Towns, factories and large buildings fed at 10 kV need 400 V for their own networks. We need the active part of an oil-immersed distribution transformer: core, windings, their supports and a voltage adjuster. It stands in a sealed, earthed steel tank built by others and must run for decades without attention. The tank is opened only for rare overhauls, when a crane lifts the active part out. Site staff match the supply voltage from the tank cover, with the supply off and the handle padlocked afterwards.

It is a middle-priced product, judged on purchase price and losses together. The maker is a transformer works with its own plate shop. At 120 a year only jigs, simple patterns and knife dies pay back, and fitting is by hand.

| Item | Target or limit |
|---|---|
| Output | 1600 kVA, 10/0.4 kV, 50 Hz, star-star, neutral brought out |
| Voltage adjustment | five settings, ±5 % in equal steps, each within 0.5 % |
| Handle | joins a 20 mm shaft with an 8 mm cross pin; up to 25 N m |
| Impedance | 5.4 to 6.6 % |
| Total loss at full load | 17 kW at most |
| Fault on the 400 V side | 40 kA for 2 s |
| 10 kV side tests | 75 kV impulse, 35 kV at mains frequency |
| Temperature rise | oil 60 K, windings 65 K |
| Size without free leads | 2050 long, 820 wide, 2000 high (mm) |
| Dry mass | 4200 kg at most |
| Tank floor | four locating pins at 1240 × 394 mm, each needing a 36 mm hole |
| Tank corners | four pads facing inward at 45°, centres 850 mm along and 244 mm across from the middle, 1570 mm up |
| 400 V links | flat ends 100 mm wide; four 13.5 mm holes, 50 mm across, 20 and 60 mm from the end |

# The design

**What the brief asks of the design**

The currents are 92.4 A at 10 kV and 2309 A at 400 V. On the lowest tap the high-voltage (HV) current is 97 A. The load cases are:
- continuous heat;
- a 40 kA fault, which heats the conductors and drives the windings apart;
- the impulse test;
- a crane lift of up to 4200 kg. Four slings share it unevenly, so two opposite lugs must bear it all: at 30° from upright, 4200 × 9.81 / 2 / cos 30° = 23.8 kN each.

Paper and board also shrink in drying and service, so every clamp needs take-up.

**Core and turns**

1. *Three limbs in a row, 625 mm apart.* Twelve low-voltage (LV) turns give 231 / 12 = 19.25 V a turn. Seven sheet widths fill a 280 mm circle with about 534 cm² of steel. The flux density is 19.25 / (4.44 × 50 × 0.0534) = 1.62 T.

2. *Taps of 315, 308, 300, 292 and 285 HV turns.* Equal 2.5 % steps would need half turns. Whole turns put the second and fourth settings within 0.2 % of nominal.

3. *Ties round the yokes, no bolts through them.* An 18 mm hole takes 7 % off the widest sheet and 13 % off the narrowest, and the flux would crowd past it. Bent M16 rods pass over, under and round the ends of each yoke instead. Each has an insulating bush at one end and a conducting one at the other, so it is earthed but closes no turn.

**Windings that meet loss and impedance together**

4. *Aluminium, not copper.* Copper gives the same loss in 0.6 of the section but weighs twice as much for it. The tank has room for the larger aluminium coil, 610 mm across.

5. *LV of full-height foil.* Two foils 800 × 1.1 mm carry 2309 / 1760 = 1.3 A/mm². In strip of the HV size this would be 44 parallel strands, all to be transposed by hand. The foil lies in two packs of six turns with an oil duct between.

6. *HV of five layers, 63 turns each.* Two strands of 11.2 × 3.55 mm carry 97 / 79.5 = 1.2 A/mm². At a mean radius of 268 mm, three windings of 300 turns hold 1515 m of conductor. Their resistance loss is 92.4² × 1515 × 0.0344 / 79.5 = 5.6 kW.

7. *A 29 mm gap between LV and HV.* It holds two 12 mm ducts and a 5 mm barrier. With the winding depths it sets the impedance, estimated at 5.8 %.

8. *Taps at mid-height of the outer layer.* Turns are cut out alternately above and below a break. Thirty turns dropped at one end would move the HV winding's magnetic centre by some 20 mm, and a fault would then push the windings apart endways.

9. *Strips in line, every 18°.* The wedges on the limb and the strips of all ducts form twenty straight columns, so radial fault force has a solid path to the core; at the rear the LV bars are part of it.

**Holding the coils down as they shrink**

10. *Four M24 screws to a coil.* They press a 15 mm steel ring. At 50 N m each gives about 10 kN, and up to 18 kN if the thread is well oiled. They can follow 6 mm of shrinkage. The ring is open at the rear, so it is no shorted turn, and the LV bars leave there. Insulating cups under the screws leave one strap as its only earth.

11. *Flat tie plates inside the coils.* Six plates, 80 × 10 mm, hook the upper beams to the lower ones. Two screws at 18 kN plus half the lifted mass make up to 57 kN on the outer plate below a loaded lug, or 71 MPa in plain tension. The hooks lie to one side of the plate and bend it as well: unpropped, by 57,000 × 10.5 × 6 / (80 × 10²) = 449 MPa, which alone is past the 355 MPa yield of the beams' steel. Plates and hooks are therefore of S690: 71 + 449 = 520 MPa stays below its yield of 690. Thicker ones of S355 would widen the coils and push the limbs apart. A hook's two side welds, 40 mm long and 5 mm in the throat, see 57,000 / 400 = 143 MPa in shear and 57,000 × 5.5 × 6 / (2 × 5 × 40²) = 118 MPa in bending. Plates and hooks are still to be tested under this load.

12. *Welded channel beams.* A 14 mm web with 10 mm flanges presses the yoke through densified-wood spacers. The flange ends are cut back: a square corner would pass the tank's pads by only 5 mm as the part is lowered.

**Adjusting the voltage under a sealed cover**

13. *One rotary switch above the top yoke.* A link board would mean opening the tank. The switch is 178 mm across its studs. Beside the coils at the front it would bring the width to 305 + 178 + 390 = 873 mm, over the limit. Above the yoke it fits the height, with its lowest studs 21 mm from the core and a board shield between.

14. *Sprung rings that roll.* Each phase has six contacts, 60° apart, in a paper tube. Two copper rings drop between neighbours and bridge them. The spring presses with 4.9 × 17.6 = 86 N, and the ridged contacts serve as detents. A sector meets a stop pin at both ends of the 240° travel.

15. *Cold joints at the coil.* Each tap ends in a bought aluminium-copper pin, welded on between chill clamps during winding. The copper lead is crimped on later, so no tap lead is brazed beside finished paper.

**Meeting the tank**

16. Two feet carry 36 mm holes on the pin pattern. Four M24 jack screws at 45° run out 30 mm to the corner pads. Drawn back, they let the part pass.

17. LV line bars of 100 × 12 mm carry 1.9 A/mm² and rise behind the beam to the drilled ends.

**How the pieces are made**

- Core sheets: sheared from slit coil, with mitred step-lap joints.
- Beams, feet, brackets: cut from plate, welded, painted; bonding faces stay bare.
- Spacers, strips, blocks, cleats: sawn from planed stock, so odd lengths cost no tooling.
- Insulating rings under and over the coils: routed board. Flat liners: die-cut.
- Switch end brackets: sand-cast aluminium from a simple pattern, milled where they fit.
- Screws, bushes, cups, shaft parts: turned from bar.
- Bought: fasteners, disc springs, pins, clips, lugs and transition pins.

**Order of assembly**

1. Stack the lower yoke and limbs; fit liners and tie plates; band the limbs; clamp the lower beams; bolt on the feet.
2. Lay supports and bottom rings. Lower each coil over its limb and wedge it.
3. Add top rings, pressing rings, phase barriers and the neutral bus.
4. Lace in the upper yoke with its earth strap; fit the upper beams, ties and pressing screws.
5. Clamp the LV bars and bolt on the finished switch.
6. Connect, crimp and cleat the tap leads; weld the star point.
7. Dry, retighten the screws, then the ties, and test.

**Check against the brief**

A safe crane lift is still missed, and that holds up the release. The lifting lugs stand 11 mm outside the web. When two of them bear it all, the pull at a lug's outer end reaches some 555 N/mm. If it doesn't spread, it bends the 10 mm flange by 555 × 17 × 6 / 10² = 566 MPa, past the yield of 355. Lugs and flange have to be worked out together, and the model below doesn't have the stiffening that they may need.

- Output: 1.2 to 1.9 A/mm² in windings and line bars; to be tested with the heat run.
- Voltage settings: met by turns, within 0.2 %.
- Handle: coupling sizes met. At 25 N m the 6 mm cross pins see 25,000 / 30 / 28 = 30 MPa; torque to be tested.
- Impedance: estimated 5.8 %; to be tested.
- Loss: estimated 15 kW; to be tested.
- Fault: 40 kA for 2 s warms the foil by about 15 K and the line bars by 31 K; flowing to neutral, it would warm that terminal's 60 × 12 mm neck by 87 K. Strength to be tested.
- Impulse and mains-frequency tests: to be tested.
- Temperature rise: six ducts per coil; to be tested.
- Size: met, 1860 × 735 × 1795 mm.
- Mass: estimated 3700 kg; to be weighed.
- Floor pins, corner pads and 400 V ends: met. The foot holes lie at 1240 × 394 mm, the jacks reach the pads at (850 + 244) / √2 = 774 mm from the middle, measured along the 45° line, and the bar ends have the four holes asked for. The foot holes are only 15 mm deep, with the foot blocks above them, so the pins' height has to be asked of the buyer. The coils pass the pads by 27 mm, the ends of the rear rail by about 26 mm.
- Price: not costed.

**Weak spots**

- At the line bar's corners the LV-HV gap falls to 19 mm; whether that holds the 75 kV impulse is still to be tested.
- Within 2° of midway the rings can balance on a ridge, so the handle may lock only on a setting. The tank's builder has to be asked for such a lock.
- Slings must stay within 30° of upright, as is usual with transformers, to clear the drive bracket. Its edge could cut a wider one, so each lug is stamped "30°" between two lines that lean so far.
- The screws need retightening as the paper settles, but the tank is to stay shut for decades. This is open: the clamping force left between overhauls has to be worked out, and if it is too low, the screws need springs under them.
- The neutral terminal is rated for only a quarter of the line current. The buyer has yet to say whether the loads allow that; if not, a wider neck alone won't do: with star-star windings on three limbs, neutral current also drives flux through the tank and heats it, so a delta stabilising winding would have to be added.

design.py (build123d, millimetres) builds the pieces and their assembly, and ends with product, the parts list, where each made piece names the folder of its shop programs. Its other words: bodies: what moves as one, the first standing still; joins: how the copies of a body hold; joints: a tree, each at 0 in the pose drawn; stops: copies that meet at the end of a range; followers: pushed along until they touch; springs: their two ends; order: each copy with the way it comes from, and how far; show: about six seconds of the product at work; part_of: the larger machine; yearly: how many are made in a year; spec: the ratings, loads, sizes and flows of such a product; tools: tool points with their payload; harnesses: wires and cables with their ends, holds and runs, cut to length. Part 1 of 4:

FILE: design.py
"""Active part of a 1600 kVA, 10/0.4 kV oil-immersed transformer: core, coils, clamps and off-circuit tap changer.

The limbs stand in a row along y, phase A at -y. The front (+x) has the HV line and star leads,
the rear (-x) the LV bars and the tap leads.
"""
from math import cos, radians, sin, sqrt, tan

from build123d import *


# ---- Rating
HV_VOLTS, LV_VOLTS, KVA, HZ, TAP_RANGE = 10000, 400, 1600, 50, 0.05  # Yyn0
LINE_AMPS, LV_AMPS = (round(1000 * KVA / sqrt(3) / volts, 1) for volts in (HV_VOLTS, LV_VOLTS))
HV_AMPS = round(LINE_AMPS / (1 - TAP_RANGE))  # on the lowest tap
# On the middle tap, 300 turns to 12: 19.25 V a turn, 1.6 T in the limbs, 1.2 to 1.3 A/mm2 in the windings, impedance 5.8 %.

# ---- Core
LAMINATION = 0.3
PITCH = 625  # between limbs
LIMBS = (-PITCH, 0, PITCH)
WINDOWS = (-PITCH / 2, PITCH / 2)
PACKETS = ((270, 37), (250, 63), (230, 80), (215, 89), (195, 100), (175, 109), (135, 122))  # sheet width, outer face
CORE_HALF, STACK = PACKETS[0][0] / 2, PACKETS[-1][1]
CORE_FLAT = 2 * PACKETS[0][1]
LAPS = range(-10, 11, 5)  # step-lap joints: how far each step's sheets are shifted
YOKE_Z, RISE = 165, 1290  # middle of the lower yoke; from there to the upper one
LEVELS = (0, RISE)
LIMB_END = RISE / 2
LIMB_Z = YOKE_Z + LIMB_END
BAND_R = (140.1, 141.8)  # over the whole height of the windings
STEP_ROD_D, THICK_ROD_D = 8.5, 10  # they fill the limb's steps under the wedges

# ---- Clamp beams, each welded from a web and two flanges; heights on a beam count from its underside
BEAM_L, BEAM_H, WEB_T, FLANGE_T = 1710, 185, 14, 10
WEB_X, FLANGE_X = 145, 232  # back of the web, edge of the flanges
WEB_FACE = WEB_X + WEB_T
BEAM_Z = 55
UPPER_Z = BEAM_Z + RISE
TOP_Z = UPPER_Z + BEAM_H
FLANGE_CUT, FLANGE_CORNER = (47, 75), 30  # taken off each corner, across and along; the radius at both ends of that cut
RIB_Y, END_RIB_Y, END_RIB_W, RIB_T, RIB_SNIPE = (-545, -84, 84, 545), (-830, 830), 44, 8, 10
BOLT_X = 197  # line of the pressing screws, foot bolts and earth bolts
PRESS_OFF = 143  # pressing screws to each side of a limb
PRESS_Y = [y + s * PRESS_OFF for y in LIMBS for s in (-1, 1)]
LUG_W, LUG_H, LUG_T, LUG_EYE, LUG_EYE_Z, LUG_X, LUG_Y = 110, 110, 12, 45, 65, 170, 605  # slings within 30 degrees of upright clear the drive bracket
SLING_LEAN, MARK_Z, MARK_DEPTH = 30, 24, 0.5  # stamped on each lug
MARK_STROKES = ((-8.5, -5.25, 7, 1.5), (-8.5, 0, 7, 1.5), (-8.5, 5.25, 7, 1.5), (-5.75, 0, 1.5, 12),  # a 3: middle, width and height of each stroke
                (1.5, -5.25, 7, 1.5), (1.5, 5.25, 7, 1.5), (-1.25, 0, 1.5, 12), (4.25, 0, 1.5, 12))  # a 0
CLEAR = {6: 6.6, 10: 11, 12: 13.5, 16: 18, 20: 22, 24: 25}  # holes for screws
COARSE = {6: 1, 10: 1.5, 12: 1.75, 16: 2, 20: 2.5, 24: 3}  # their pitches
BREAK, LEAD_IN = 0.5, 1  # chamfers on turned pieces
PLATE_CORNER = 5
TAKE_UP = 6  # slots for feet and saddles: the stack varies, and the spacers shrink in drying

# ---- Between beams and core
LINER_L, LINER_H, LINER_T = 460, 135, 2  # three to a beam, butted under the spacers
SPACER_L, SPACER_H, SPACER_T = 420, LINER_H, WEB_X - STACK - LINER_T
SPACER_GROOVE, SPACER_GROOVES = (40, 6), (-150, -50, 50, 150)  # oil ways
JOINT_SPACER = (120, 18, SPACER_T)  # past the end of each tie plate
SPACER_PIN, PIN_Z, PIN_PROUD, PIN_HOLE = (10, 28), 100, 4, 10.2
SPACER_HOLE = (0, BEAM_Z + PIN_Z - YOKE_Z)
TIE_PLATE_W, TIE_PLATE_T = 80, 10  # they hook the upper beams to the lower ones
TIE_LUG = (60, 40, 10)
TIE_PLATE_X = STACK + LINER_T
HOOK_X = TIE_PLATE_X + TIE_PLATE_T  # the hooks have 1 of play, so a beam bears on its spacers alone, which shrink by 0.4 at most
LINER_OVER = 10  # to each side of a tie plate
EARTH_Y, STRAP_W, STRAP_T, STRAP_BEND, STRAP_DROP, STRAP_REACH = -125, 40, 0.5, 1, 65, 215
STRAP_X = PACKETS[-2][1]  # between the two outermost packets
EARTH_STRAP = (STRAP_W, STRAP_T, STRAP_BEND, STRAP_DROP + STRAP_T, STRAP_REACH - STRAP_X, BOLT_X - STRAP_X)

# ---- Yoke ties: M16 rods over, under and round the ends of each yoke
TIE_D, TIE_BEND, TIE_LEG, TIE_THREAD = 16, 32, 184, 45  # nuts at 30 N m: 10 kN
OVER, UNDER = 1, -1
TIE_ANGLE = {OVER: 15, UNDER: 6}
TIE_KNEE, ANCHOR_AT = 33, 137  # middle to bend, which lies on the pad; bend to anchor plate
TIE_PAD, PAD_BEVEL = (CORE_FLAT, 25, 6), (8, 1.4)
TIE_OFF = CORE_HALF + TIE_PAD[2] + TIE_D / 2  # from the middle of the yoke
ANCHOR_W, ANCHOR_T, ANCHOR_TOP, ANCHOR_SLOT, SLOT_PLAY = 60, 12, 20, 24, 2
CHEEK_T = RIB_T
CHEEK = {OVER: ((146, 0), (224, 0), (186, 64), (170, 64)), UNDER: ((156, 0), (214, 0), (186, 48), (166, 48))}
BUSH_D, BUSH_BORE, BUSH_FLANGE = 23.6, 16.5, (36, 5)
TIE_SLEEVE_R, TIE_SLEEVE_L, END_SLEEVE_R, END_SLEEVE_L = (8.1, 12.5), 105, (8.1, 10), 75
SLEEVE_GAP = 10  # from sleeve to bush: so far a nut can draw each leg in
END_KNEE, END_ANGLE, END_LEG = 60, 45, 213
OVER_TIE, UNDER_TIE = ((TIE_KNEE, TIE_ANGLE[way], TIE_LEG) for way in (OVER, UNDER))
END_TIE = (END_KNEE, END_ANGLE, END_LEG)
END_Z = (132, 53)  # on the lower and the upper beam
END_PAD = (CORE_FLAT, 75, 4)
END_SADDLE = (100, 65, 36, 5)  # length, and the channel's height, flange and wall
END_SHOE = (15, 20)  # height and thickness
END_ANCHOR, END_ANCHOR_L, TOE_LAND = (65, 11), 72, 5  # the angle's leg and wall; its length; the chamfer on which each toe stands
CORE_END = PITCH + CORE_HALF
END_TIE_Y = CORE_END + END_PAD[2] + END_SADDLE[3] + END_SHOE[0] + TIE_D / 2
END_ANCHOR_AT = (WEB_FACE - END_KNEE) / cos(radians(END_ANGLE)) + END_ANCHOR[0] / 2 + END_ANCHOR[1] - TOE_LAND
WEB_SLOT_Y, WEB_SLOT_L, WEB_SLOT_W = 677, 96, 22
DOUBLER_START, DOUBLER_CORNER = 530, 10
DOUBLER = ((810, 65), (750, 100))  # outer end and height, on the lower and the upper beam

# ---- Feet
FOOT_L, FOOT_W, FOOT_T, FOOT_CORNER = 660, 120, 15, 18
FOOT_HOLE = 36  # under each block, for a locating pin on the tank's floor
FOOT_BLOCK = (70, 100, BEAM_Z - FOOT_T)
FOOT_PAD = (2 * STACK, 100, YOKE_Z - PACKETS[-1][0] / 2 - FOOT_T)
STEP_PLAY = 0.5  # beside each packet
FOOT_STEPS = [(2 * (face + STEP_PLAY), (width - PACKETS[-1][0]) / 2) for width, face in PACKETS[-2::-1]]  # width, depth
FEET = (-620, 620)

# ---- Coils, from the core outward
COIL_Z, COIL_H = 318, 940
BLOCK = (148, 40, 40)  # end blocks
BLOCK_R = 226
WINDING_Z, WINDING_H = COIL_Z + BLOCK[2], 856  # with the edge strips
WINDING_TOP = WINDING_Z + WINDING_H
EDGE_H = 28  # edge strips, wound in at both ends of every layer
TURNS_Z, TURNS_H = WINDING_Z + EDGE_H, WINDING_H - 2 * EDGE_H
TURNS_TOP = TURNS_Z + TURNS_H
COLUMNS = range(0, 360, 36)  # of blocks round a coil
STRIPS = range(0, 360, 18)  # wedges and the strips of all ducts lie in line; a taut turn sags 2.5 at most between two
REAR = 180  # the column in which the LV bars lie
STRIP_W, STRIP_T, MAIN_STRIP_T, INNER_STRIP_T, WEDGE_T = 15, 8, 12, 19.5, 6
WEDGE_NOSE = 60  # the saw's mitre at the end that leads
ARCH = 0.2  # of the next layer over the flat strips
DUCT, MAIN_DUCT = STRIP_T + ARCH, MAIN_STRIP_T + ARCH
CROSSOVER_W, CROSSOVER_AT = 20, 81  # where the conductor steps over a duct, between two strips
CYLINDER_R, CYLINDER_OVER = (148, 151), 20
BAR_W, BAR_T = 100, 12

# LV: two packs of six turns. The start bar lies in the inner duct and the line bar in the main duct; all turns run flat between them.
LV_TURNS, LV_FOIL, LV_STRANDS, LV_PAPER = 12, (TURNS_H, 1.1), 2, 0.3
LV_PACK = LV_TURNS / 2 * (LV_STRANDS * LV_FOIL[1] + LV_PAPER)
LV_BORE, LV_FLAT = CYLINDER_R[1] + INNER_STRIP_T + ARCH, CYLINDER_R[1] + BAR_T
LV_PACKS = [(r, r + LV_PACK) for r in (LV_BORE, LV_BORE + LV_PACK + DUCT)]
LV_FLATS = [(x, x + LV_PACK) for x in (LV_FLAT, LV_FLAT + LV_PACK + STRIP_T)]
LV_OUTSIDE = LV_PACKS[-1][1]
BARRIER_T = 5
BARRIER_R = (LV_OUTSIDE + MAIN_DUCT, LV_OUTSIDE + MAIN_DUCT + BARRIER_T)

# HV: five layers of 63 turns, from the line lead at the top of the first to the star lead at the foot of the fifth.
# The fifth is broken at mid height, and only the tap changer joins its two parts.
HV_LAYERS, LAYER_TURNS = (2, 2, 1), 63  # layers from duct to duct
HV_WIRE, HV_STRANDS, HV_COVER, HV_PAPER = (11.2, 3.55), 2, 0.8, 0.5  # one strand on the other, transposed in each layer
TURN_PITCH, HV_LAYER = round(HV_WIRE[0] + HV_COVER), HV_STRANDS * (HV_WIRE[1] + HV_COVER) + HV_PAPER
HV_BORE = BARRIER_R[1] + MAIN_DUCT
HV_PACKS = [[HV_BORE + k * DUCT + sum(HV_LAYERS[:k + side]) * HV_LAYER for side in (0, 1)] for k in range(len(HV_LAYERS))]
HV_OUTSIDE = HV_PACKS[-1][1]
END_TURNS = LAYER_TURNS // 2  # whole turns below the break, which lies half a turn from the line and star leads
HV_TURNS = sum(HV_LAYERS) * LAYER_TURNS - END_TURNS
HALF_LAYER_H = (LAYER_TURNS / 2 + 1) * TURN_PITCH  # a helix takes one pitch more than its turns
BREAK_H = TURNS_H - 2 * HALF_LAYER_H
TAP_TURNS = {UNDER: (15, 8, 0), OVER: (0, 7, 15)}  # from the break; the five taps leave 315, 308, 300, 292 or 285 turns
MID_COIL = WINDING_Z + WINDING_H / 2
TAP_HEIGHTS = {way: [MID_COIL + way * (BREAK_H / 2 + (turns + 0.5) * TURN_PITCH) for turns in taps] for way, taps in TAP_TURNS.items()}
TAP_Z = TAP_HEIGHTS[UNDER] + TAP_HEIGHTS[OVER]
TAP_HOLE = (36, 19)  # outlets at the rear
TAP_TAIL = 60  # at each tap both strands are bent out of the layer so far: room for a chill clamp and for taping
TAP_HEAD = 4  # the ends of all its strands are fused into one over this length
PIN_STALK, PIN_BARREL = (12, 100), (14, 30)  # the aluminium and the copper part of a transition pin
PIN_OVER, PIN_FLAT = 12, 3.5  # the stalk's flat lies across the ends of all the strands: half its length, and how far it is from the axis
PIN_X, PIN_MOUTH = HV_OUTSIDE + TAP_TAIL + PIN_FLAT, PIN_STALK[1] + PIN_BARREL[1] - PIN_OVER
# The way each coil's pins point, from +y upward; barrels stand 65 apart or more, for the crimping head
PIN_WAYS = ((0, 0, -10, 10, 0, 0), (30, 140, 150, 10, 40, 170), (180, 180, 190, 170, 180, 180))

WRAP_R, TAPE_R, TAPE_T = (HV_OUTSIDE, 303), 305, 1.9
TURN_SEAM = (4, 0.5)  # between the bands the paper takes the ribs of the turns under it
TAPE_W, TAPE_RUN_W, TAPE_SEAM = 20, 16, (6, 0.4)
TAPE_BANDS = ((0, 8), (320, 5), (512, 3), (780, 8))  # close-wound: start above the coil's foot, turns
TAPE_RUNS = ((0, 150, 68), (0, -600, 16), (1, 112, -170), (2, 200, 160))  # open turns: above which band, lead, start angle
RING_R = (170, 298)
BOTTOM_RING_T, TOP_RING_T, PRESS_RING_T, RING_GAP = 18, 12, 15, 130
OIL_HOLE, OIL_HOLE_R = 50, 235
SUPPORT = (70, 80, COIL_Z - BOTTOM_RING_T - BEAM_Z - BEAM_H)
END_SUPPORT = ((FLANGE_X, PRESS_OFF - SUPPORT[1] / 2), (FLANGE_X, 160), (155, 250))  # corners of one half, from the limb's axis
END_SUPPORT_EYE = 150
YOKE_PACKING = (PACKETS[2][1] - PACKETS[1][1] - 2, 110, CORE_HALF - PACKETS[2][0] / 2)  # on the yoke's third step
PACKING_AT = ((PACKETS[1][1] + PACKETS[2][1]) / 2, 220)
TOP_RING_Z = WINDING_TOP + BLOCK[2]
PRESS_RING_Z = TOP_RING_Z + TOP_RING_T
LEAD_D = 13.2  # a tap lead: 50 mm2 of copper under about 2 of paper
LINE_D = 15.6  # a line or star lead: the winding's own two strands under crepe paper, drawn round
LEAD_WAY, LEAD_CHANNEL = 10, 34  # the angle at which the line and star leads leave, and their way through the edge strips
LINE_ROOT, LEAD_AT, STAR_ROOT, STAR_AT = (Vector(r, 0).rotate(Axis.Z, LEAD_WAY) for r in (HV_BORE + HV_LAYER / 2, 268, HV_OUTSIDE - LINE_D / 2, 282))
LEAD_HOLE, LEAD_PASSAGE = 39, 40  # in board, and in steel
LEAD_BUSH_D, LINE_BORE, LINE_BUSH_L = LEAD_HOLE - 0.2, 17, TOP_RING_T + PRESS_RING_T
PHASE_BARRIER = (240, 920, 3)

# ---- A looped copper strap earths each pressing ring to the front beam, and follows it as the coil settles
RING_TOP = PRESS_RING_Z + PRESS_RING_T
LOOP_X, LOOP_W, LOOP_H = 212, 30, UPPER_Z - RING_TOP
LOOP_LEG, RING_BOLT_Y = 20, 45  # from the bolt in the beam: back to the bend, and on to the bolt in the ring

# ---- Pressing screws, M24
SCREW_D, SCREW_CHAMFER, SPANNER = 24, 2, (17, 22)  # 50 N m at most: 18 kN
SCREW_PITCH = COARSE[SCREW_D]
PRESS_L, PRESS_POINT, PRESS_BACK = 137, (18, 10), 6
BOSS = (44, 25)
CUP_D, CUP_H, CUP_FLOOR, CUP_BORE, CUP_SEAT = 35.8, 14, 4, 28, (36, 5)  # the point may land 5 off its middle
THRUST_DISC = (27.5, 5)
CUP_Z = PRESS_RING_Z + PRESS_RING_T - CUP_SEAT[1]
POINT_Z, BOSS_TOP = CUP_Z + CUP_FLOOR + THRUST_DISC[1], UPPER_Z + FLANGE_T + BOSS[1]
PRESS_FREE = BOSS_TOP - POINT_Z - PRESS_POINT[1] + SCREW_PITCH  # run back so far, it is off its thread

# ---- Jack screws, M24: run out by their travel, they brace the corners against four pads of the tank, which the coils pass by 27
JACK_AT, JACK_H, JACK_ANGLE = (202, 808), 40, 45
JACK_PLATE = (150, 65, 10)
SLEEVE = (34, 65)
POST, POST_AT = (30, 10), 45
JACK_L, JACK_OUT, JACK_TRAVEL = 160, 30, 30
JACK_FREE = JACK_L - SPANNER[1] - JACK_OUT - JACK_PLATE[2] + SCREW_PITCH  # run out so far, it is off its thread

# ---- LV bars and the lead frame at the rear; distances count toward -x
BAR_BEND, BAR_TOP = 24, 1570
START_BAR, LINE_BAR = (CYLINDER_R[1], 1304, 249), (LV_FLATS[-1][1], 1262, 286)  # inner face in the coil, underside, inner face of the riser
BAR_HOLE, BAR_END, BAR_ACROSS = 13.5, (20, 60), 50  # bar end 100
# Bus, neutral neck, hangers and leads leave a spanner room at each rear pressing screw: between them, or along the beam behind the leads.
BUS_W, BUS_T, BUS_Z = 80, 15, 1298
BUS_MID, BUS_TOP = BUS_Z + BUS_W / 2, BUS_Z + BUS_W
NEUTRAL_Y, NECK_W, NECK_TOP, NECK_CORNER = 455, 60, 1435, 12  # the neutral is rated a quarter of the line current
# A fault drives each start bar and its line bar apart with some 8 kN; braces lead that into the rear beam and the coil.
START_BRACE = (START_BAR[2] - START_BAR[0] - BAR_T - 2 * BAR_BEND, 70, UPPER_Z - START_BAR[1] - BAR_T)
RISER_Z = START_BAR[1] + BAR_T + BAR_BEND
START_PAD = (START_BRACE[1], 30, START_BAR[2] - FLANGE_X)
LINE_BRACE_X = LINE_BAR[0] + BAR_T + BAR_BEND
LINE_BRACE = (BLOCK_R + BLOCK[0] / 2 - LINE_BRACE_X, BLOCK[1], LINE_BAR[1] - WINDING_TOP)
BUS_PAD_T = LINE_BAR[2] - START_BAR[2] - BAR_T - BUS_T
RAIL_L, RAIL_H, RAIL_Z = 1460, 40, 1460
CLAMP_X, CLAMP_T = LINE_BAR[2] + BAR_T, 30
CLEAT_X, CLEAT_L, CLEAT_T, LOW_CLEAT_Z = CLAMP_X + CLAMP_T, 850, 22, 1110
HANGER_T = 30
MIDDLE_BOLT_Y, HANGER_Y, RAIL_END_Y = (-188, 188), (-385, 385), (-700, 700)
TAB_Y = RAIL_END_Y + HANGER_Y + MIDDLE_BOLT_Y
TAP_CLEAT_BOLTS = (-246, -64, 246)  # from the middle of the coil; every lead keeps 30 or more from a bolt
HANGER_Z = RAIL_Z - RISE  # its foot is bolted to the lower beam
HANGER_HOLES = [z - HANGER_Z for z in (HANGER_Z, *[MID_COIL + bolt for bolt in TAP_CLEAT_BOLTS], LOW_CLEAT_Z, RAIL_Z)]
CLEAT_FACE, HANGER_FACE = CLEAT_X + CLEAT_T, CLEAT_X + CLEAT_T + HANGER_T
HANGER_BLOCK = (RAIL_H, RAIL_H, CLEAT_FACE - FLANGE_X)
TAB_T, BAR_NOTCH = 10, BAR_W + 6
GROOVE_D, GROOVE_BITE = 16, 0.3  # a pair of grooves squeezes a lead's crepe paper by 0.6
GROOVE_DEPTH, STAR_GROOVE_DEPTH = (d / 2 - GROOVE_BITE for d in (LEAD_D, LINE_D))
LANE_PITCH, MIDDLE_LANE, OUTER_LANE = 20, 100, 235  # the tap leads rise side by side, 40 or more from the LV terminals and their links
LANES = ([-OUTER_LANE - k * LANE_PITCH for k in range(6)][::-1],
         sorted(s * (MIDDLE_LANE + k * LANE_PITCH) for s in (-1, 1) for k in range(3)),
         [OUTER_LANE + k * LANE_PITCH for k in range(6)])
BAR_RAIL = dict(length=RAIL_L, thickness=CLAMP_X - FLANGE_X, bolts=TAB_Y, bars=(*LIMBS, -NEUTRAL_Y))
CLAMP_RAIL = dict(length=RAIL_L, thickness=CLAMP_T, bolts=TAB_Y, leads=sum(LANES, []))
LEAD_CLEAT = dict(length=CLEAT_L, thickness=CLEAT_T, bolts=HANGER_Y + MIDDLE_BOLT_Y, leads=sum(LANES, []))
TAP_CLEAT = dict(length=2 * TAP_CLEAT_BOLTS[-1] + RAIL_H, thickness=CLEAT_T, bolts=TAP_CLEAT_BOLTS, leads=[z - MID_COIL for z in TAP_Z])
TOP_BOLT_Y, TOP_CLEAT_Z = (-50, 50), TOP_Z + HANGER_BLOCK[2] + CLEAT_T  # it keeps the middle leads in their lanes until they are past the LV link
TOP_CLEAT = dict(length=2 * (LANES[1][-1] + LANE_PITCH), thickness=CLEAT_T, bolts=TOP_BOLT_Y, leads=LANES[1])

# ---- Cleats of the star lead on the front lower beam
STAR_Y, STAR_STUD_Z, STAR_LEAD_Z, STAR_STUD_L = (-440, -235, 235, 440), 94, 138, 200
STAR_X, STAR_CLEAT, STAR_CAP_T = 270, (40, 80), 22

# ---- Tap changer
AXIS_Z = 1700  # the lowest studs stand 21 from the yoke, and their lugs come off with the switch in place
SADDLE_Y, SADDLE_T = 465, 10  # inner face
SADDLE = ((163, 80), (163, 0), (205, 0), (205, 118), (130, 190))  # corners of one half
SADDLE_NOTCH, PILOT_R = 60, 59.5
SADDLE_FOOT, SADDLE_BOLT = (46, 56, 8), (186, 433)
BRACKET_X, BRACKET_W, BRACKET_T, BRACKET_BEND, BRACKET_Z, BRACKET_H, BRACKET_L = 104, 40, 5, 8, 1705, 90, 85
DRIVE_BRACKET = (BRACKET_W, BRACKET_T, BRACKET_BEND, BRACKET_H, BRACKET_L, BRACKET_L - BRACKET_W / 2)
TUBE_R, TUBE_L = (58, 65), 910
SEAT_R, SEAT_L = 58.5, 22  # bored in each end of the tube
SPIDER_T, SPIGOT_L, RIM_R, HUB, SPOKE_W, SPOKES = 10, 20, 50, (36, 20), 14, (30, 150, 270)
EAR_X, EAR_W, WINDOW_R, WINDOW_CORNER, PILOT_L, DRAFT = 88, 28, (20, 48), 5.5, 16, 1.5
EAR_DROP = 8  # the ears lie below the axis, so the switch can't be bolted in upside down
EARS = ((-EAR_X, -EAR_DROP), (EAR_X, -EAR_DROP))
GATE_FLAT = 63.5  # where the casting was fed
TUBE_SCREW_Y, TUBE_SCREW_L = (TUBE_L - SPIGOT_L) / 2, 16  # M6, countersunk
SUNK_HEAD, COUNTERSINK = 13.44, 14  # ISO 10642 M6, and its seat in the tube
BEARING_D, BEARING_L, COLLAR = 24, SPIDER_T + HUB[1], (32, 3)  # bronze bush
PHASES = (-210, 0, 210)
TAP_STEP = 60
CONTACTS = range(TAP_STEP // 2, 360, TAP_STEP)
CONTACT_L, CONTACT_W, CONTACT_R, CONTACT_EDGE, CONTACT_SLOPE = 60, 40, 45, 3, 5  # two flanks fall from a ridge
TERMINAL_L, TERMINAL_W, TERMINAL_R, TERMINAL_RECESS = 56, 32, 68, 21
STUD_R, STUD_L, STUD_TIP = 49, 40, 2  # stud M10: where it starts in its contact, its length, the radius of its tip
STUD_SHANK, STUD_RELIEF = (12, 15), (7.7, 3)  # the shank fits a reamed hole in the tube
LIVE_CORNER, TERMINAL_EDGE = 6, 1.5  # rounded against partial discharge
PALM_L, PALM_T, PALM_CORNER = 26, 4, 8  # lugs for 50 mm2
BARREL, BARREL_END = (14, 10, 22), 39  # their barrel, its bore and length; hole to mouth
SHAFT_D, SHAFT_END_D, JOURNAL_D, FIT, TIGHT, END_PLAY = 60, 30, 20, 0.1, 0.02, 0.2  # the three springs bow the shaft by 0.5
SHAFT_END_L, SHAFT_FLAT = 42, (60, 13)  # the flats clear the rings: length, height above the axis
SPIGOT_R = SEAT_R - FIT
SOCKET_D, SOCKET_L, SOCKET_FLOOR = 40, 45, 5
FLOAT = 2  # the tail bearing locates the shaft; the drive end lets the tube shrink in drying
SHOULDER_Y = TUBE_L / 2 - COLLAR[1] - FLOAT
STUB_L, DRIVE_PIN, DRIVE_PIN_AT = 95, (8, 40), 83
CROSS_PIN, CROSS_PIN_AT = (6, 40), 25
TAIL_L, TAIL_FLATS, TAIL_THREAD = FLOAT + COLLAR[1] + BEARING_L + END_PLAY, 14, (12, 18)
TAIL_STEP, TAIL_RELIEF = (30, FLOAT - END_PLAY), (9.4, 3)
SECTOR_R, SECTOR_T, SECTOR_CORNER, STOP_R, STOP_PIN = 52, 5, 2.5, 45, (8, 40)
TAIL_SEAT = TAIL_L + SECTOR_T - END_PLAY
CARRIER_D, CARRIER_BORE, CARRIER_SLOT, CARRIER_FLOOR, CARRIER_AT = 24, 16, 8, 5, 180
CARRIER_R, FORK_R = (-17, 42), 26  # its foot, its mouth and the floor of its slot, from the shaft's axis
ROLLER_D, ROLLER_W, AXLE_D, AXLE_L, AXLE_SEAT = 30, 12, 6, 54, 12
CLIP = (5, 11, 0.7)  # DIN 6799: groove, outside, thickness
CLIP_AT, CLIP_GROOVE, CLIP_HOLE = CARRIER_D / 2 + ROLLER_W + 2 * END_PLAY, CLIP[2] + 0.05, 13
SIDE_FLOAT = 0.75  # the plunger rocks on its stem, so the rings find both contacts
PLUNGER_D, PLUNGER_H, STEM_D, STEM_HOLE = CARRIER_BORE - 2 * SIDE_FLOAT, 12, 7.8, 8
STEM_L, STEM_CLIP_AT = 60, 56  # from the axle
SPRING_D, SPRING_WIRE, SPRING_FREE, SPRING_COILS = 14, 1.8, 60, 12  # 4.9 N/mm
SPRING_SEAT = CARRIER_R[0] + CARRIER_FLOOR
# A contact ring rests on the flanks of two neighbouring contacts.
ROLLER_AT = (CONTACT_R * cos(radians(CONTACT_SLOPE)) - ROLLER_D / 2) / cos(radians(TAP_STEP / 2 + CONTACT_SLOPE))
SPRING_L = ROLLER_AT - PLUNGER_H / 2 - SPRING_SEAT
STROKE = (FORK_R + (AXLE_D - FIT) / 2 - ROLLER_AT, CARRIER_R[0] + STEM_CLIP_AT - ROLLER_AT)  # 7.5 inward, of which a ridge takes 6.4; 2.6 outward
SHIELD = (CORE_FLAT, 560, 4)  # on the yoke under the lowest studs

# ---- Standard parts
HEX = {10: (16, 6.4), 12: (18, 7.5), 16: (24, 10), 20: (30, 12.5), 24: (36, 15)}  # across flats, head
NUT = {10: 8.4, 12: 10.8, 16: 14.8, 24: 21.5}
THIN_NUT = {10: 5, 16: 8, 24: 12}
WASHER = {10: (10.5, 20, 2), 12: (13, 24, 2.5), 16: (17, 30, 3), 24: (25, 44, 4)}
STIFF_NUT = (13.3, 10, 15)  # ISO 7042 M12: height, that of the hexagon, top of the cone
SPRING_WASHER = {10: (10.5, 23, 2.5), 20: (21, 45, 5)}  # DIN 6796, drawn flat
DISC_SPRING = (10.2, 20, 1.1)  # DIN 2093 A 20, 1.55 high when free, tightened flat: 2 kN

ON = (Align.CENTER, Align.CENTER, Align.MIN)
BELOW = (Align.CENTER, Align.CENTER, Align.MAX)
STANDING = (Align.CENTER, Align.MIN)
OUTWARD = (Align.MIN, Align.CENTER)


# ================================================================ Shared shapes
def block(length, width, height, hole=0):
    with BuildPart() as p:
        with BuildSketch():
            Rectangle(length, width)
            if hole:
                Circle(hole / 2, mode=Mode.SUBTRACT)
        extrude(amount=height)
    return p.part


def sleeve(inner, outer, height):
    with BuildPart() as p:
        with BuildSketch():
            Circle(outer)
            Circle(inner, mode=Mode.SUBTRACT)
        extrude(amount=height)
    return p.part


def rod(d, length):
    with BuildPart() as p:
        Cylinder(d / 2, length, align=ON)
    return p.part


def rims(builder):
    """The edges of the lowest and the highest face."""
    levels = builder.edges().group_by(Axis.Z)
    return levels[0] + levels[-1]


def bush(bore, outside, height):
    """A turned sleeve with its four edges broken."""
    with BuildPart() as p:
        add(sleeve(bore / 2, outside / 2, height))
        chamfer(rims(p), BREAK)
    return p.part


def cup(outside, height, bore, floor):
    with BuildPart() as p:
        Cylinder(outside / 2, height, align=ON)
        with Locations((0, 0, height)):
            Hole(bore / 2, height - floor)
        chamfer(rims(p), BREAK)
    return p.part


def plate(outline, thickness):
    with BuildPart() as p:
        with BuildSketch():
            Polygon(*outline, align=None)
        extrude(amount=thickness)
    return p.part


# ================================================================ Core
def stack(sheet, wide=0, high=0):
    """Packets of laminations with cropped tips, so wide or high from joint to joint; sheet gives the outline for half a sheet's width and its lap."""
    widths = [width for width, _ in PACKETS[:0:-1] + PACKETS]
    faces = sorted(side * face for _, face in PACKETS for side in (-1, 1))
    with BuildPart() as p:
        steps = []
        for width, back, face in zip(widths, faces, faces[1:]):
            step = (face - back) / len(LAPS)  # the laps repeat every ten sheets, and are drawn once to a packet
            for k, lap in enumerate(LAPS):
                with BuildSketch(Plane.YZ.offset(back + k * step)):
                    Polygon(*sheet(width / 2, lap), align=None)
                    Rectangle(wide + width, high + width, mode=Mode.INTERSECT)
                steps.append(extrude(amount=step, mode=Mode.PRIVATE))
        add(steps)
    return p.part


def make_yoke():
    """Mitred at both ends, and notched for the centre limb."""
    def sheet(h, lap):
        return [(y - lap, z) for y, z in ((-PITCH - h, -h), (PITCH + h, -h), (PITCH - h, h), (h, h), (0, 0), (-h, h), (h - PITCH, h))]
    return stack(sheet, wide=2 * PITCH)


def make_top_yoke():
    """Its sheets part round the earth strap."""
    with BuildPart() as p:
        add(make_yoke(), rotation=(0, 180, 0))
        with Locations((-STRAP_X - STRAP_T / 2, -EARTH_Y, TOP_Z - STRAP_DROP - YOKE_Z - RISE)):
            Box(STRAP_T, STRAP_W + 1, STRAP_DROP, align=ON, mode=Mode.SUBTRACT)  # drawn as a slit
    return p.part


def make_outer_limb():
    def sheet(h, lap):
        return [(y, z + lap) for y, z in ((-h, -LIMB_END - h), (h, h - LIMB_END), (h, LIMB_END - h), (-h, LIMB_END + h))]
    return stack(sheet, high=RISE)


def make_centre_limb():
    """Its points follow the notches of the two yokes."""
    def sheet(h, lap):
        half = [(-lap, -LIMB_END), (h, h + lap - LIMB_END), (h, LIMB_END - h + lap)]
        return half + [(-y, -z) for y, z in half]
    return stack(sheet, high=RISE)


def make_limb_band():
    """Resin tape, packed out to a round over the tie plates and the edges of the widest sheets."""
    with BuildPart() as p:
        with BuildSketch(mode=Mode.PRIVATE) as eye:
            Circle(BAND_R[0])
            Rectangle(2 * (TIE_PLATE_X + TIE_PLATE_T), 2 * CORE_HALF, mode=Mode.INTERSECT)
        with BuildSketch():
            Circle(BAND_R[1])
            add(eye.sketch, mode=Mode.SUBTRACT)
        extrude(amount=WINDING_H)
    return p.part


def make_step_rod():
    return rod(STEP_ROD_D, WINDING_H)


def make_thick_step_rod():
    return rod(THICK_ROD_D, WINDING_H)


def make_limb_liner():
    return block(TIE_PLATE_W + 2 * LINER_OVER, RISE - LINER_H, LINER_T)


def make_clamp_liner():
    return block(LINER_L, LINER_H, LINER_T)


def make_yoke_spacer():
    with BuildPart() as p:
        Box(SPACER_L, SPACER_H, SPACER_T, align=ON)
        with Locations(*[(x, 0, SPACER_T) for x in SPACER_GROOVES]):
            Box(SPACER_GROOVE[0], SPACER_H, SPACER_GROOVE[1], align=BELOW, mode=Mode.SUBTRACT)
        with Locations(SPACER_HOLE):
            Hole(CLEAR[SPACER_PIN[0]] / 2)
    return p.part


def make_joint_spacer():
    return block(*JOINT_SPACER)


def make_spacer_pin():
    return rod(*SPACER_PIN)


def make_tie_plate():
    return block(TIE_PLATE_W, RISE + 2 * TIE_LUG[1], TIE_PLATE_T)


def make_tie_lug():
    return block(*TIE_LUG)


def angle_strip(width, thickness, bend, drop, reach, hole_at):
    """A strip bent square: one leg hangs down from z = 0, the other reaches along x and takes an M12 bolt."""
    with BuildPart() as p:
        with BuildSketch(Plane.XZ) as s:
            Polygon((0, 0), (0, -drop), (thickness, -drop), (thickness, -thickness), (reach, -thickness), (reach, 0), align=None)
            fillet(s.vertices().sort_by_distance((thickness, -thickness))[0], bend)
            fillet(s.vertices().sort_by_distance((0, 0))[0], bend + thickness)
        extrude(amount=width / 2, both=True)
        with Locations((hole_at, 0)):
            Hole(CLEAR[12] / 2)
    return p.part


def make_earth_strap():
    """Its leg is laid between the sheets as the top yoke is laced, and the clamp presses them on it."""
    return angle_strip(*EARTH_STRAP)


def make_yoke_shield():
    return block(*SHIELD)


# ================================================================ Clamp beams
def web(level, studs=()):
    """Slotted for the end ties, with holes for the spacers' pins; studs: where it is tapped M10."""
    with BuildPart() as p:
        with BuildSketch():
            with Locations((0, FLANGE_T)):
                Rectangle(BEAM_L, BEAM_H - 2 * FLANGE_T, align=STANDING)
            with Locations((-WEB_SLOT_Y, END_Z[level]), (WEB_SLOT_Y, END_Z[level])):
                SlotOverall(WEB_SLOT_L, WEB_SLOT_W, mode=Mode.SUBTRACT)
            with Locations(*[(y, PIN_Z) for y in WINDOWS]):
                Circle(PIN_HOLE / 2, mode=Mode.SUBTRACT)
        extrude(amount=WEB_T)
        if studs:
            with Locations(*[(y, STAR_STUD_Z - BEAM_Z) for y in studs]):
                Hole(10 / 2)
    return p.part


def make_lower_web():
    return web(0, STAR_Y)


def make_upper_web():
    return web(1)


def flange(holes=(), slots=()):
    """Its back edge lies on x = 0; holes and slots: distance from the core's middle, y, and the screw's size."""
    width, end = FLANGE_X - WEB_X, BEAM_L / 2
    half = ((width, end - FLANGE_CUT[1]), (width - FLANGE_CUT[0], end), (0, end))
    with BuildPart() as p:
        with BuildSketch() as s:
            Polygon(*half, *[(x, -y) for x, y in half[::-1]], align=None)
            fillet(s.vertices().sort_by(Axis.X)[2:], FLANGE_CORNER)
            for x, y, screw in holes:
                with Locations((x - WEB_X, y)):
                    Circle(CLEAR[screw] / 2, mode=Mode.SUBTRACT)
            for x, y, screw in slots:
                with Locations((x - WEB_X, y)):
                    SlotCenterToCenter(TAKE_UP, CLEAR[screw], mode=Mode.SUBTRACT)
        extrude(amount=FLANGE_T)
    return p.part


def make_foot_flange():
    return flange(slots=[(BOLT_X, y, 20) for y in FEET])


def make_coil_flange():
    return flange()


def make_pressing_flange():
    return flange([(BOLT_X, y, SCREW_D) for y in PRESS_Y] + [(LOOP_X, y, 10) for y in LIMBS])


def make_top_flange():
    x, y = SADDLE_BOLT
    return flange([(x, -y, 12), (x, y, 12), *[(BOLT_X, along, 12) for along in (EARTH_Y, *TOP_BOLT_Y)]])


def doubler(level):
    """Backs the web at the end tie's slot; the outer tie plate hooks on its edge at y = 0."""
    end, height = DOUBLER[level]
    with BuildPart() as p:
        with BuildSketch():
            with Locations(((DOUBLER_START + end) / 2 - PITCH, 0)):
                RectangleRounded(end - DOUBLER_START, height, DOUBLER_CORNER, align=STANDING)
            with Locations((WEB_SLOT_Y + TIE_LUG[2] / 2 - PITCH, abs(BEAM_Z + END_Z[level] - YOKE_Z))):
                SlotOverall(WEB_SLOT_L + TIE_LUG[2], WEB_SLOT_W, mode=Mode.SUBTRACT)
        extrude(amount=TIE_LUG[2])
    return p.part


def make_lower_doubler():
    return doubler(0)


def make_upper_doubler():
    return doubler(1)


def rib(width):
    high, snipe = BEAM_H - 2 * FLANGE_T, RIB_SNIPE
    return plate(((snipe, 0), (width, 0), (width, high), (snipe, high), (0, high - snipe), (0, snipe)), RIB_T)


def make_rib():
    return rib(FLANGE_X - WEB_FACE)


def make_end_rib():
    return rib(END_RIB_W)


def make_lifting_lug():
    with BuildPart() as p:
        with BuildSketch():
            Rectangle(LUG_W, LUG_H - LUG_W / 2, align=STANDING)
            with Locations((0, LUG_H - LUG_W / 2)):
                Circle(LUG_W / 2)
            with Locations((0, LUG_EYE_Z)):
                Circle(LUG_EYE / 2, mode=Mode.SUBTRACT)
        extrude(amount=LUG_T)
        with BuildSketch(Plane.XY.offset(LUG_T)):  # the slings' limit, between two lines that lean so far
            with Locations((0, MARK_Z)):
                for x, y, wide, high in MARK_STROKES:
                    with Locations((x, y)):
                        Rectangle(wide, high)
                with Locations((9, 4)):
                    Circle(2.25)
                    Circle(0.75, mode=Mode.SUBTRACT)
                for s in (-1, 1):
                    with Locations((s * 21, 0)):
                        Rectangle(1.5, 18, rotation=-s * SLING_LEAN)
        extrude(amount=-MARK_DEPTH, mode=Mode.SUBTRACT)
    return p.part


def make_foot():
    with BuildPart() as p:
        with BuildSketch():
            RectangleRounded(FOOT_L, FOOT_W, FOOT_CORNER)
            with Locations((-BOLT_X, 0), (BOLT_X, 0)):
                Circle(FOOT_HOLE / 2, mode=Mode.SUBTRACT)
        extrude(amount=FOOT_T)
    return p.part


def make_foot_block():
    return block(*FOOT_BLOCK, hole=20)


def make_foot_pad():
    """Stepped, so that every packet of the lower yoke stands on it."""
    with BuildPart() as p:
        Box(*FOOT_PAD, align=ON)
        with Locations((0, 0, FOOT_PAD[2])):
            for width, depth in FOOT_STEPS:
                Box(width, FOOT_PAD[1], depth, align=BELOW, mode=Mode.SUBTRACT)
    return p.part


# ================================================================ Yoke ties
def tie(knee, angle, leg):
    """A rod along x whose threaded ends are bent toward -y."""
    tip = Vector(knee, 0) + Vector(leg, 0).rotate(Axis.Z, -angle)
    with BuildPart() as p:
        with BuildLine() as path:
            FilletPolyline((-tip.X, tip.Y), (-knee, 0), (knee, 0), tip, radius=TIE_BEND)
        with BuildSketch(Plane(tip, z_dir=tip - Vector(knee, 0))):
            Circle(TIE_D / 2)
        sweep(path=path.wire())
    return p.part


def make_over_tie():
    return tie(*OVER_TIE)


def make_under_tie():
    return tie(*UNDER_TIE)


def make_end_tie():
    return tie(*END_TIE)


def flange_z(way):
    """Outer face of the lower beam's top or bottom flange."""
    return BEAM_Z + BEAM_H * (way == OVER)


def anchor(way):
    """Stands square to its tie, which drops into the open slot; -x reaches the flange."""
    slope = radians(TIE_ANGLE[way])
    foot = (TIE_OFF - abs(flange_z(way) - YOKE_Z) - (ANCHOR_AT + ANCHOR_T) * sin(slope)) / cos(slope)
    with BuildPart() as p:
        with BuildSketch():
            with Locations((-foot, 0)):
                Rectangle(foot + ANCHOR_TOP, ANCHOR_W, align=OUTWARD)
            SlotCenterPoint((ANCHOR_TOP, 0), (-SLOT_PLAY, 0), ANCHOR_SLOT, mode=Mode.SUBTRACT)
        extrude(amount=ANCHOR_T)
    return p.part


def make_over_anchor():
    return anchor(OVER)


def make_under_anchor():
    return anchor(UNDER)


def make_over_cheek():
    return plate(CHEEK[OVER], CHEEK_T)


def make_under_cheek():
    return plate(CHEEK[UNDER], CHEEK_T)


def make_tie_bush():
    """Keeps ties and beams from closing a turn round the yoke or the limbs."""
    with BuildPart() as p:
        Cylinder(BUSH_D / 2, ANCHOR_T, align=BELOW)
        Cylinder(BUSH_FLANGE[0] / 2, BUSH_FLANGE[1], align=ON)
        chamfer(p.edges().sort_by(Axis.Z)[0], LEAD_IN)
        Hole(BUSH_BORE / 2)
        chamfer(p.edges().group_by(Axis.Z)[-1] + p.edges().group_by(Axis.Z)[0].sort_by(SortBy.RADIUS)[:1], BREAK)
    return p.part


def make_bonding_bush():
    """Earths the tie at its other end, so that it takes no charge."""
    return make_tie_bush()


def make_tie_sleeve():
    return sleeve(*TIE_SLEEVE_R, TIE_SLEEVE_L)


def make_end_sleeve():
    """Insulates an end tie where it passes the web."""
    return sleeve(*END_SLEEVE_R, END_SLEEVE_L)


def tie_pad_section():
    end, high = TIE_PAD[0] / 2, TIE_PAD[2]
    half = ((end, 0), (end, high - PAD_BEVEL[1]), (end - PAD_BEVEL[0], high))
    return [*half, *[(-x, z) for x, z in half[::-1]]]


def make_tie_pad():
    """Bevelled, so that it bears the tie on both sides of each bend."""
    with BuildPart() as p:
        with BuildSketch(Plane.XZ):
            Polygon(*tie_pad_section(), align=None)
        extrude(amount=TIE_PAD[1] / 2, both=True)
    return p.part


def make_end_pad():
    return block(*END_PAD)


def make_end_saddle():
    length, high, lip, wall = END_SADDLE
    with BuildPart() as p:
        with BuildSketch(Plane.YZ):
            Rectangle(high, lip, align=STANDING)
            with Locations((0, wall)):
                Rectangle(high - 2 * wall, lip, align=STANDING, mode=Mode.SUBTRACT)
        extrude(amount=length / 2, both=True)
    return p.part


def make_end_shoe():
    """Lies in the saddle, and bears the end tie right round both of its bends."""
    high, thickness = END_SHOE
    radius, flat = TIE_BEND - TIE_D / 2, END_KNEE - TIE_BEND * tan(radians(END_ANGLE / 2))
    with BuildPart() as p:
        with BuildSketch():
            with Locations((0, high - radius)):
                SlotCenterToCenter(2 * flat, 2 * radius)
            Rectangle(2 * (flat + radius * sin(radians(END_ANGLE))), 2 * high, align=STANDING, mode=Mode.INTERSECT)
        extrude(amount=thickness)
    return p.part


def make_end_anchor():
    """An angle that stands on both toes; the bush bears on z = 0."""
    leg, wall = END_ANCHOR
    half = leg / 2
    with BuildPart() as p:
        with BuildSketch(Plane.XZ) as s:
            toes = (-half, -wall), (half - wall, -leg)
            Polygon((half, 0), (-half, 0), toes[0], (half - wall, -wall), toes[1], (half, -leg), align=None)
            chamfer([s.vertices().sort_by_distance(toe)[0] for toe in toes], TOE_LAND)
        extrude(amount=END_ANCHOR_L / 2, both=True)
        with BuildSketch():
            SlotCenterPoint((-half, 0), (0, 0), ANCHOR_SLOT)
        extrude(amount=-wall, mode=Mode.SUBTRACT)
    return p.part


# ================================================================ Coils
def make_core_cylinder():
    return sleeve(*CYLINDER_R, WINDING_H + 2 * CYLINDER_OVER)


def make_main_barrier():
    return sleeve(*BARRIER_R, WINDING_H)


def layers(packs, height, flats=()):
    """The room that the packs of layers fill, joined where they step over each duct; flats: where each runs straight at the rear."""
    with BuildPart() as p:
        with BuildSketch():
            for k in reversed(range(len(packs))):
                for side, mode in ((1, Mode.ADD), (0, Mode.SUBTRACT)):
                    add(turn_outline(packs[k][side], flats[k][side] if flats else 0), mode=mode)
            for (_, inner), (outer, _) in zip(packs, packs[1:]):
                with PolarLocations((inner + outer) / 2, 1, CROSSOVER_AT):
                    Rectangle(2 * DUCT, CROSSOVER_W)
        extrude(amount=height)
    return p.part


def turn_outline(radius, flat):
    with BuildSketch() as s:
        Circle(radius)
        if flat:
            split(bisect_by=Plane.YZ.offset(-flat))
    return s.sketch


def make_lv_winding():
    return layers(LV_PACKS, TURNS_H, LV_FLATS)


def make_lv_edge_strip():
    return layers(LV_PACKS, EDGE_H, LV_FLATS)


def tap_tails(way):
    """At a tap both strands leave the layer and come back, so four ends stand out; at the break, two. They are one with the turn."""
    wide, thick = HV_WIRE
    with BuildPart() as p:
        for turns, z in zip(TAP_TURNS[way], TAP_HEIGHTS[way]):
            ends, tip = HV_STRANDS * (2 if turns else 1), Plane((-HV_OUTSIDE - TAP_TAIL, 0, z - TURNS_Z), x_dir=(0, 1, 0), z_dir=(1, 0, 0))
            with BuildSketch(tip):
                with GridLocations(thick + HV_COVER, 0, ends, 1):
                    Rectangle(thick, wide)
            extrude(amount=TAP_TAIL + HV_LAYER - HV_PAPER)
            with BuildSketch(tip):
                Rectangle(ends * (thick + HV_COVER) - HV_COVER, wide)
            extrude(amount=TAP_HEAD)
    return p.part


def make_hv_winding():
    """From the line lead to the break: four layers and the upper half of the fifth."""
    with BuildPart() as p:
        add(layers(HV_PACKS[:-1], TURNS_H))
        with Locations((0, 0, TURNS_H - HALF_LAYER_H)):
            add(layers(HV_PACKS, HALF_LAYER_H))
        add(tap_tails(OVER))
    return p.part


def make_hv_end_winding():
    """From the break to the star lead: the lower half of the fifth layer."""
    with BuildPart() as p:
        add(sleeve(*HV_PACKS[-1], HALF_LAYER_H))
        add(tap_tails(UNDER))
    return p.part


def make_break_strip():
    """Parts the two, and passes the pressing force on."""
    return sleeve(*HV_PACKS[-1], BREAK_H)


def make_hv_edge_strip():
    """Open in the first and the last pack, where the line or the star lead gets out."""
    with BuildPart() as p:
        add(layers(HV_PACKS, EDGE_H))
        with BuildSketch():
            for inner, outer in (HV_PACKS[0], HV_PACKS[-1]):
                with PolarLocations((inner + outer) / 2, 1, LEAD_WAY):
                    Rectangle(outer - inner + DUCT, LEAD_CHANNEL)
        extrude(amount=EDGE_H, mode=Mode.SUBTRACT)
    return p.part


def make_duct_strip():
    return block(STRIP_W, WINDING_H, STRIP_T)


def make_inner_strip():
    return block(STRIP_W, WINDING_H, INNER_STRIP_T)


def make_main_strip():
    return block(STRIP_W, WINDING_H, MAIN_STRIP_T)


def bar_strip_section():
    slant, half = radians(STRIPS.step), STRIP_W / 2
    middle = CYLINDER_R[1] * (1 / cos(slant) - 1)
    return [(-half, 0), (half, 0), (half, middle + half * tan(slant)), (-half, middle - half * tan(slant))]


def make_bar_strip():
    """Bevelled: it backs an edge of the flat start bar on the round cylinder."""
    with BuildPart() as p:
        with BuildSketch(Plane.XZ):
            Polygon(*bar_strip_section(), align=None)
        extrude(amount=WINDING_H / 2, both=True)
    return p.part


def make_wedge():
    end, nose = WINDING_H / 2, WEDGE_T * tan(radians(WEDGE_NOSE))
    with BuildPart() as p:
        with BuildSketch(Plane.YZ):
            Polygon((-end, 0), (end, 0), (end, WEDGE_T), (nose - end, WEDGE_T), align=None)
        extrude(amount=STRIP_W / 2, both=True)
    return p.part


def make_end_block():
    return block(*BLOCK)


def seam(wide, deep):
    """The section of the shallow vee where turn meets turn."""
    with BuildSketch() as s:
        Polygon((-deep, 0), (deep, -wide), (deep, wide), align=None)
    return s.sketch


def tap_outlets():
    with BuildPart() as p:
        with BuildSketch(Plane.YZ):
            with Locations(*[(0, z - COIL_Z) for z in TAP_Z]):
                SlotOverall(*TAP_HOLE)
        extrude(amount=-2 * TAPE_R)
    return p.part


def make_outer_wrap():
    with BuildPart() as p:
        with BuildSketch(Plane.XZ):
            with Locations((WRAP_R[0], 0)):
                Rectangle(WRAP_R[1] - WRAP_R[0], COIL_H, align=(Align.MIN, Align.MIN))
            for (below, turns), (above, _) in zip(TAPE_BANDS, TAPE_BANDS[1:]):
                with Locations(*[(WRAP_R[1], z) for z in range(below + turns * TAPE_W + TURN_PITCH // 2, above - TURN_PITCH // 2, TURN_PITCH)]):
                    add(seam(*TURN_SEAM), mode=Mode.SUBTRACT)
        revolve(axis=Axis.Z)
        add(tap_outlets(), mode=Mode.SUBTRACT)
    return p.part


def tape_run(gap, lead, angle, depth):
    """The track of the open turns that cross the gap above a close-wound band."""
    (below, turns), (above, _) = TAPE_BANDS[gap:gap + 2]
    start, end = below + (turns - 0.5) * TAPE_W, above + TAPE_W / 2
    with BuildPart() as p:
        with BuildLine() as path:
            Helix(abs(lead), end - start, TAPE_R, center=(0, 0, start), lefthand=lead < 0)
        with BuildSketch(Plane.XZ):
            with Locations((TAPE_R, start)):
                Rectangle(depth, TAPE_RUN_W)
        sweep(path=path.wire(), is_frenet=True)
    return p.part.rotate(Axis.Z, angle)

def make_binding_tape():
    with BuildPart() as track:
        for start, turns in TAPE_BANDS:
            with Locations((0, 0, start)):
                Box(3 * TAPE_R, 3 * TAPE_R, turns * TAPE_W, align=ON)
        for k, run in enumerate(TAPE_RUNS):
            add(tape_run(*run, TAPE_W + 4 * k))
    with BuildPart() as p:
        with BuildSketch(Plane.XZ):
            with Locations((TAPE_R, 0)):
                Rectangle(TAPE_T, COIL_H, align=(Align.MAX, Align.MIN))
            with Locations(*[(TAPE_R, start + k * TAPE_W) for start, turns in TAPE_BANDS for k in range(1, turns)]):
                add(seam(*TAPE_SEAM), mode=Mode.SUBTRACT)
        revolve(axis=Axis.Z)
        add(track.part, mode=Mode.INTERSECT)
        add(tap_outlets(), mode=Mode.SUBTRACT)
    return p.part


def make_phase_barrier():
    return block(*PHASE_BARRIER)


def make_coil_support():
    return block(*SUPPORT)


def oil_holes():
    return [Vector(OIL_HOLE_R, 0).rotate(Axis.Z, a + COLUMNS.step / 2) for a in COLUMNS]


def make_end_support():
    """Bridges the ends of the lower beams under four block columns of an outer coil, and lets the oil through."""
    with BuildPart() as p:
        with BuildSketch():
            Polygon(*END_SUPPORT, *[(-x, y) for x, y in END_SUPPORT[::-1]], align=None)
            Circle(END_SUPPORT_EYE, mode=Mode.SUBTRACT)
            with Locations(*oil_holes()):
                Circle(OIL_HOLE / 2, mode=Mode.SUBTRACT)
        extrude(amount=SUPPORT[2])
    return p.part


def make_yoke_packing():
    """Bears a block column on the window's side."""
    return block(*YOKE_PACKING)


def end_ring(thickness, hole):
    with BuildPart() as p:
        with BuildSketch():
            Circle(RING_R[1])
            Circle(RING_R[0], mode=Mode.SUBTRACT)
            with Locations(LEAD_AT):
                Circle(hole / 2, mode=Mode.SUBTRACT)
            Rectangle(TAPE_R, RING_GAP, align=(Align.MAX, Align.CENTER), mode=Mode.SUBTRACT)  # lets the LV bars out
        extrude(amount=thickness)
    return p.part


def make_bottom_ring():
    """Flat, so the coil may land anywhere on it; the star lead passes through a wide notch in its rim."""
    with BuildPart() as p:
        with BuildSketch():
            Circle(RING_R[1])
            Circle(RING_R[0], mode=Mode.SUBTRACT)
            SlotCenterPoint(2 * STAR_ROOT - STAR_AT, STAR_AT, LEAD_HOLE, mode=Mode.SUBTRACT)
            with Locations(*oil_holes()):
                Circle(OIL_HOLE / 2, mode=Mode.SUBTRACT)
        extrude(amount=BOTTOM_RING_T)
    return p.part


def make_top_ring():
    return end_ring(TOP_RING_T, LEAD_HOLE)


def make_pressing_ring():
    """Open at the rear, so that it is no shorted turn."""
    with BuildPart() as p:
        add(end_ring(PRESS_RING_T, LEAD_PASSAGE))
        with Locations((0, 0, PRESS_RING_T)), GridLocations(2 * BOLT_X, 2 * PRESS_OFF, 2, 2):
            Hole(CUP_SEAT[0] / 2, CUP_SEAT[1])
        with Locations((LOOP_X, RING_BOLT_Y)):
            Hole(10 / 2)
    return p.part


def make_ring_strap():
    """The long leg lies on the pressing ring, the short one under the beam's flange."""
    with BuildPart() as p:
        with BuildSketch(Plane.YZ):
            with Locations((-LOOP_LEG, LOOP_H / 2)):
                Circle(LOOP_H / 2)
                Circle(LOOP_H / 2 - STRAP_T, mode=Mode.SUBTRACT)
                Rectangle(LOOP_H, LOOP_H, align=OUTWARD, mode=Mode.SUBTRACT)
            for bolt, z in ((RING_BOLT_Y, 0), (0, LOOP_H - STRAP_T)):
                with Locations((-LOOP_LEG, z)):
                    Rectangle(LOOP_LEG + bolt + LOOP_W / 2, STRAP_T, align=Align.MIN)
        extrude(amount=LOOP_W / 2, both=True)
        with Locations((0, RING_BOLT_Y, STRAP_T), (0, 0, LOOP_H)):
            Hole(CLEAR[10] / 2, STRAP_T)
    return p.part
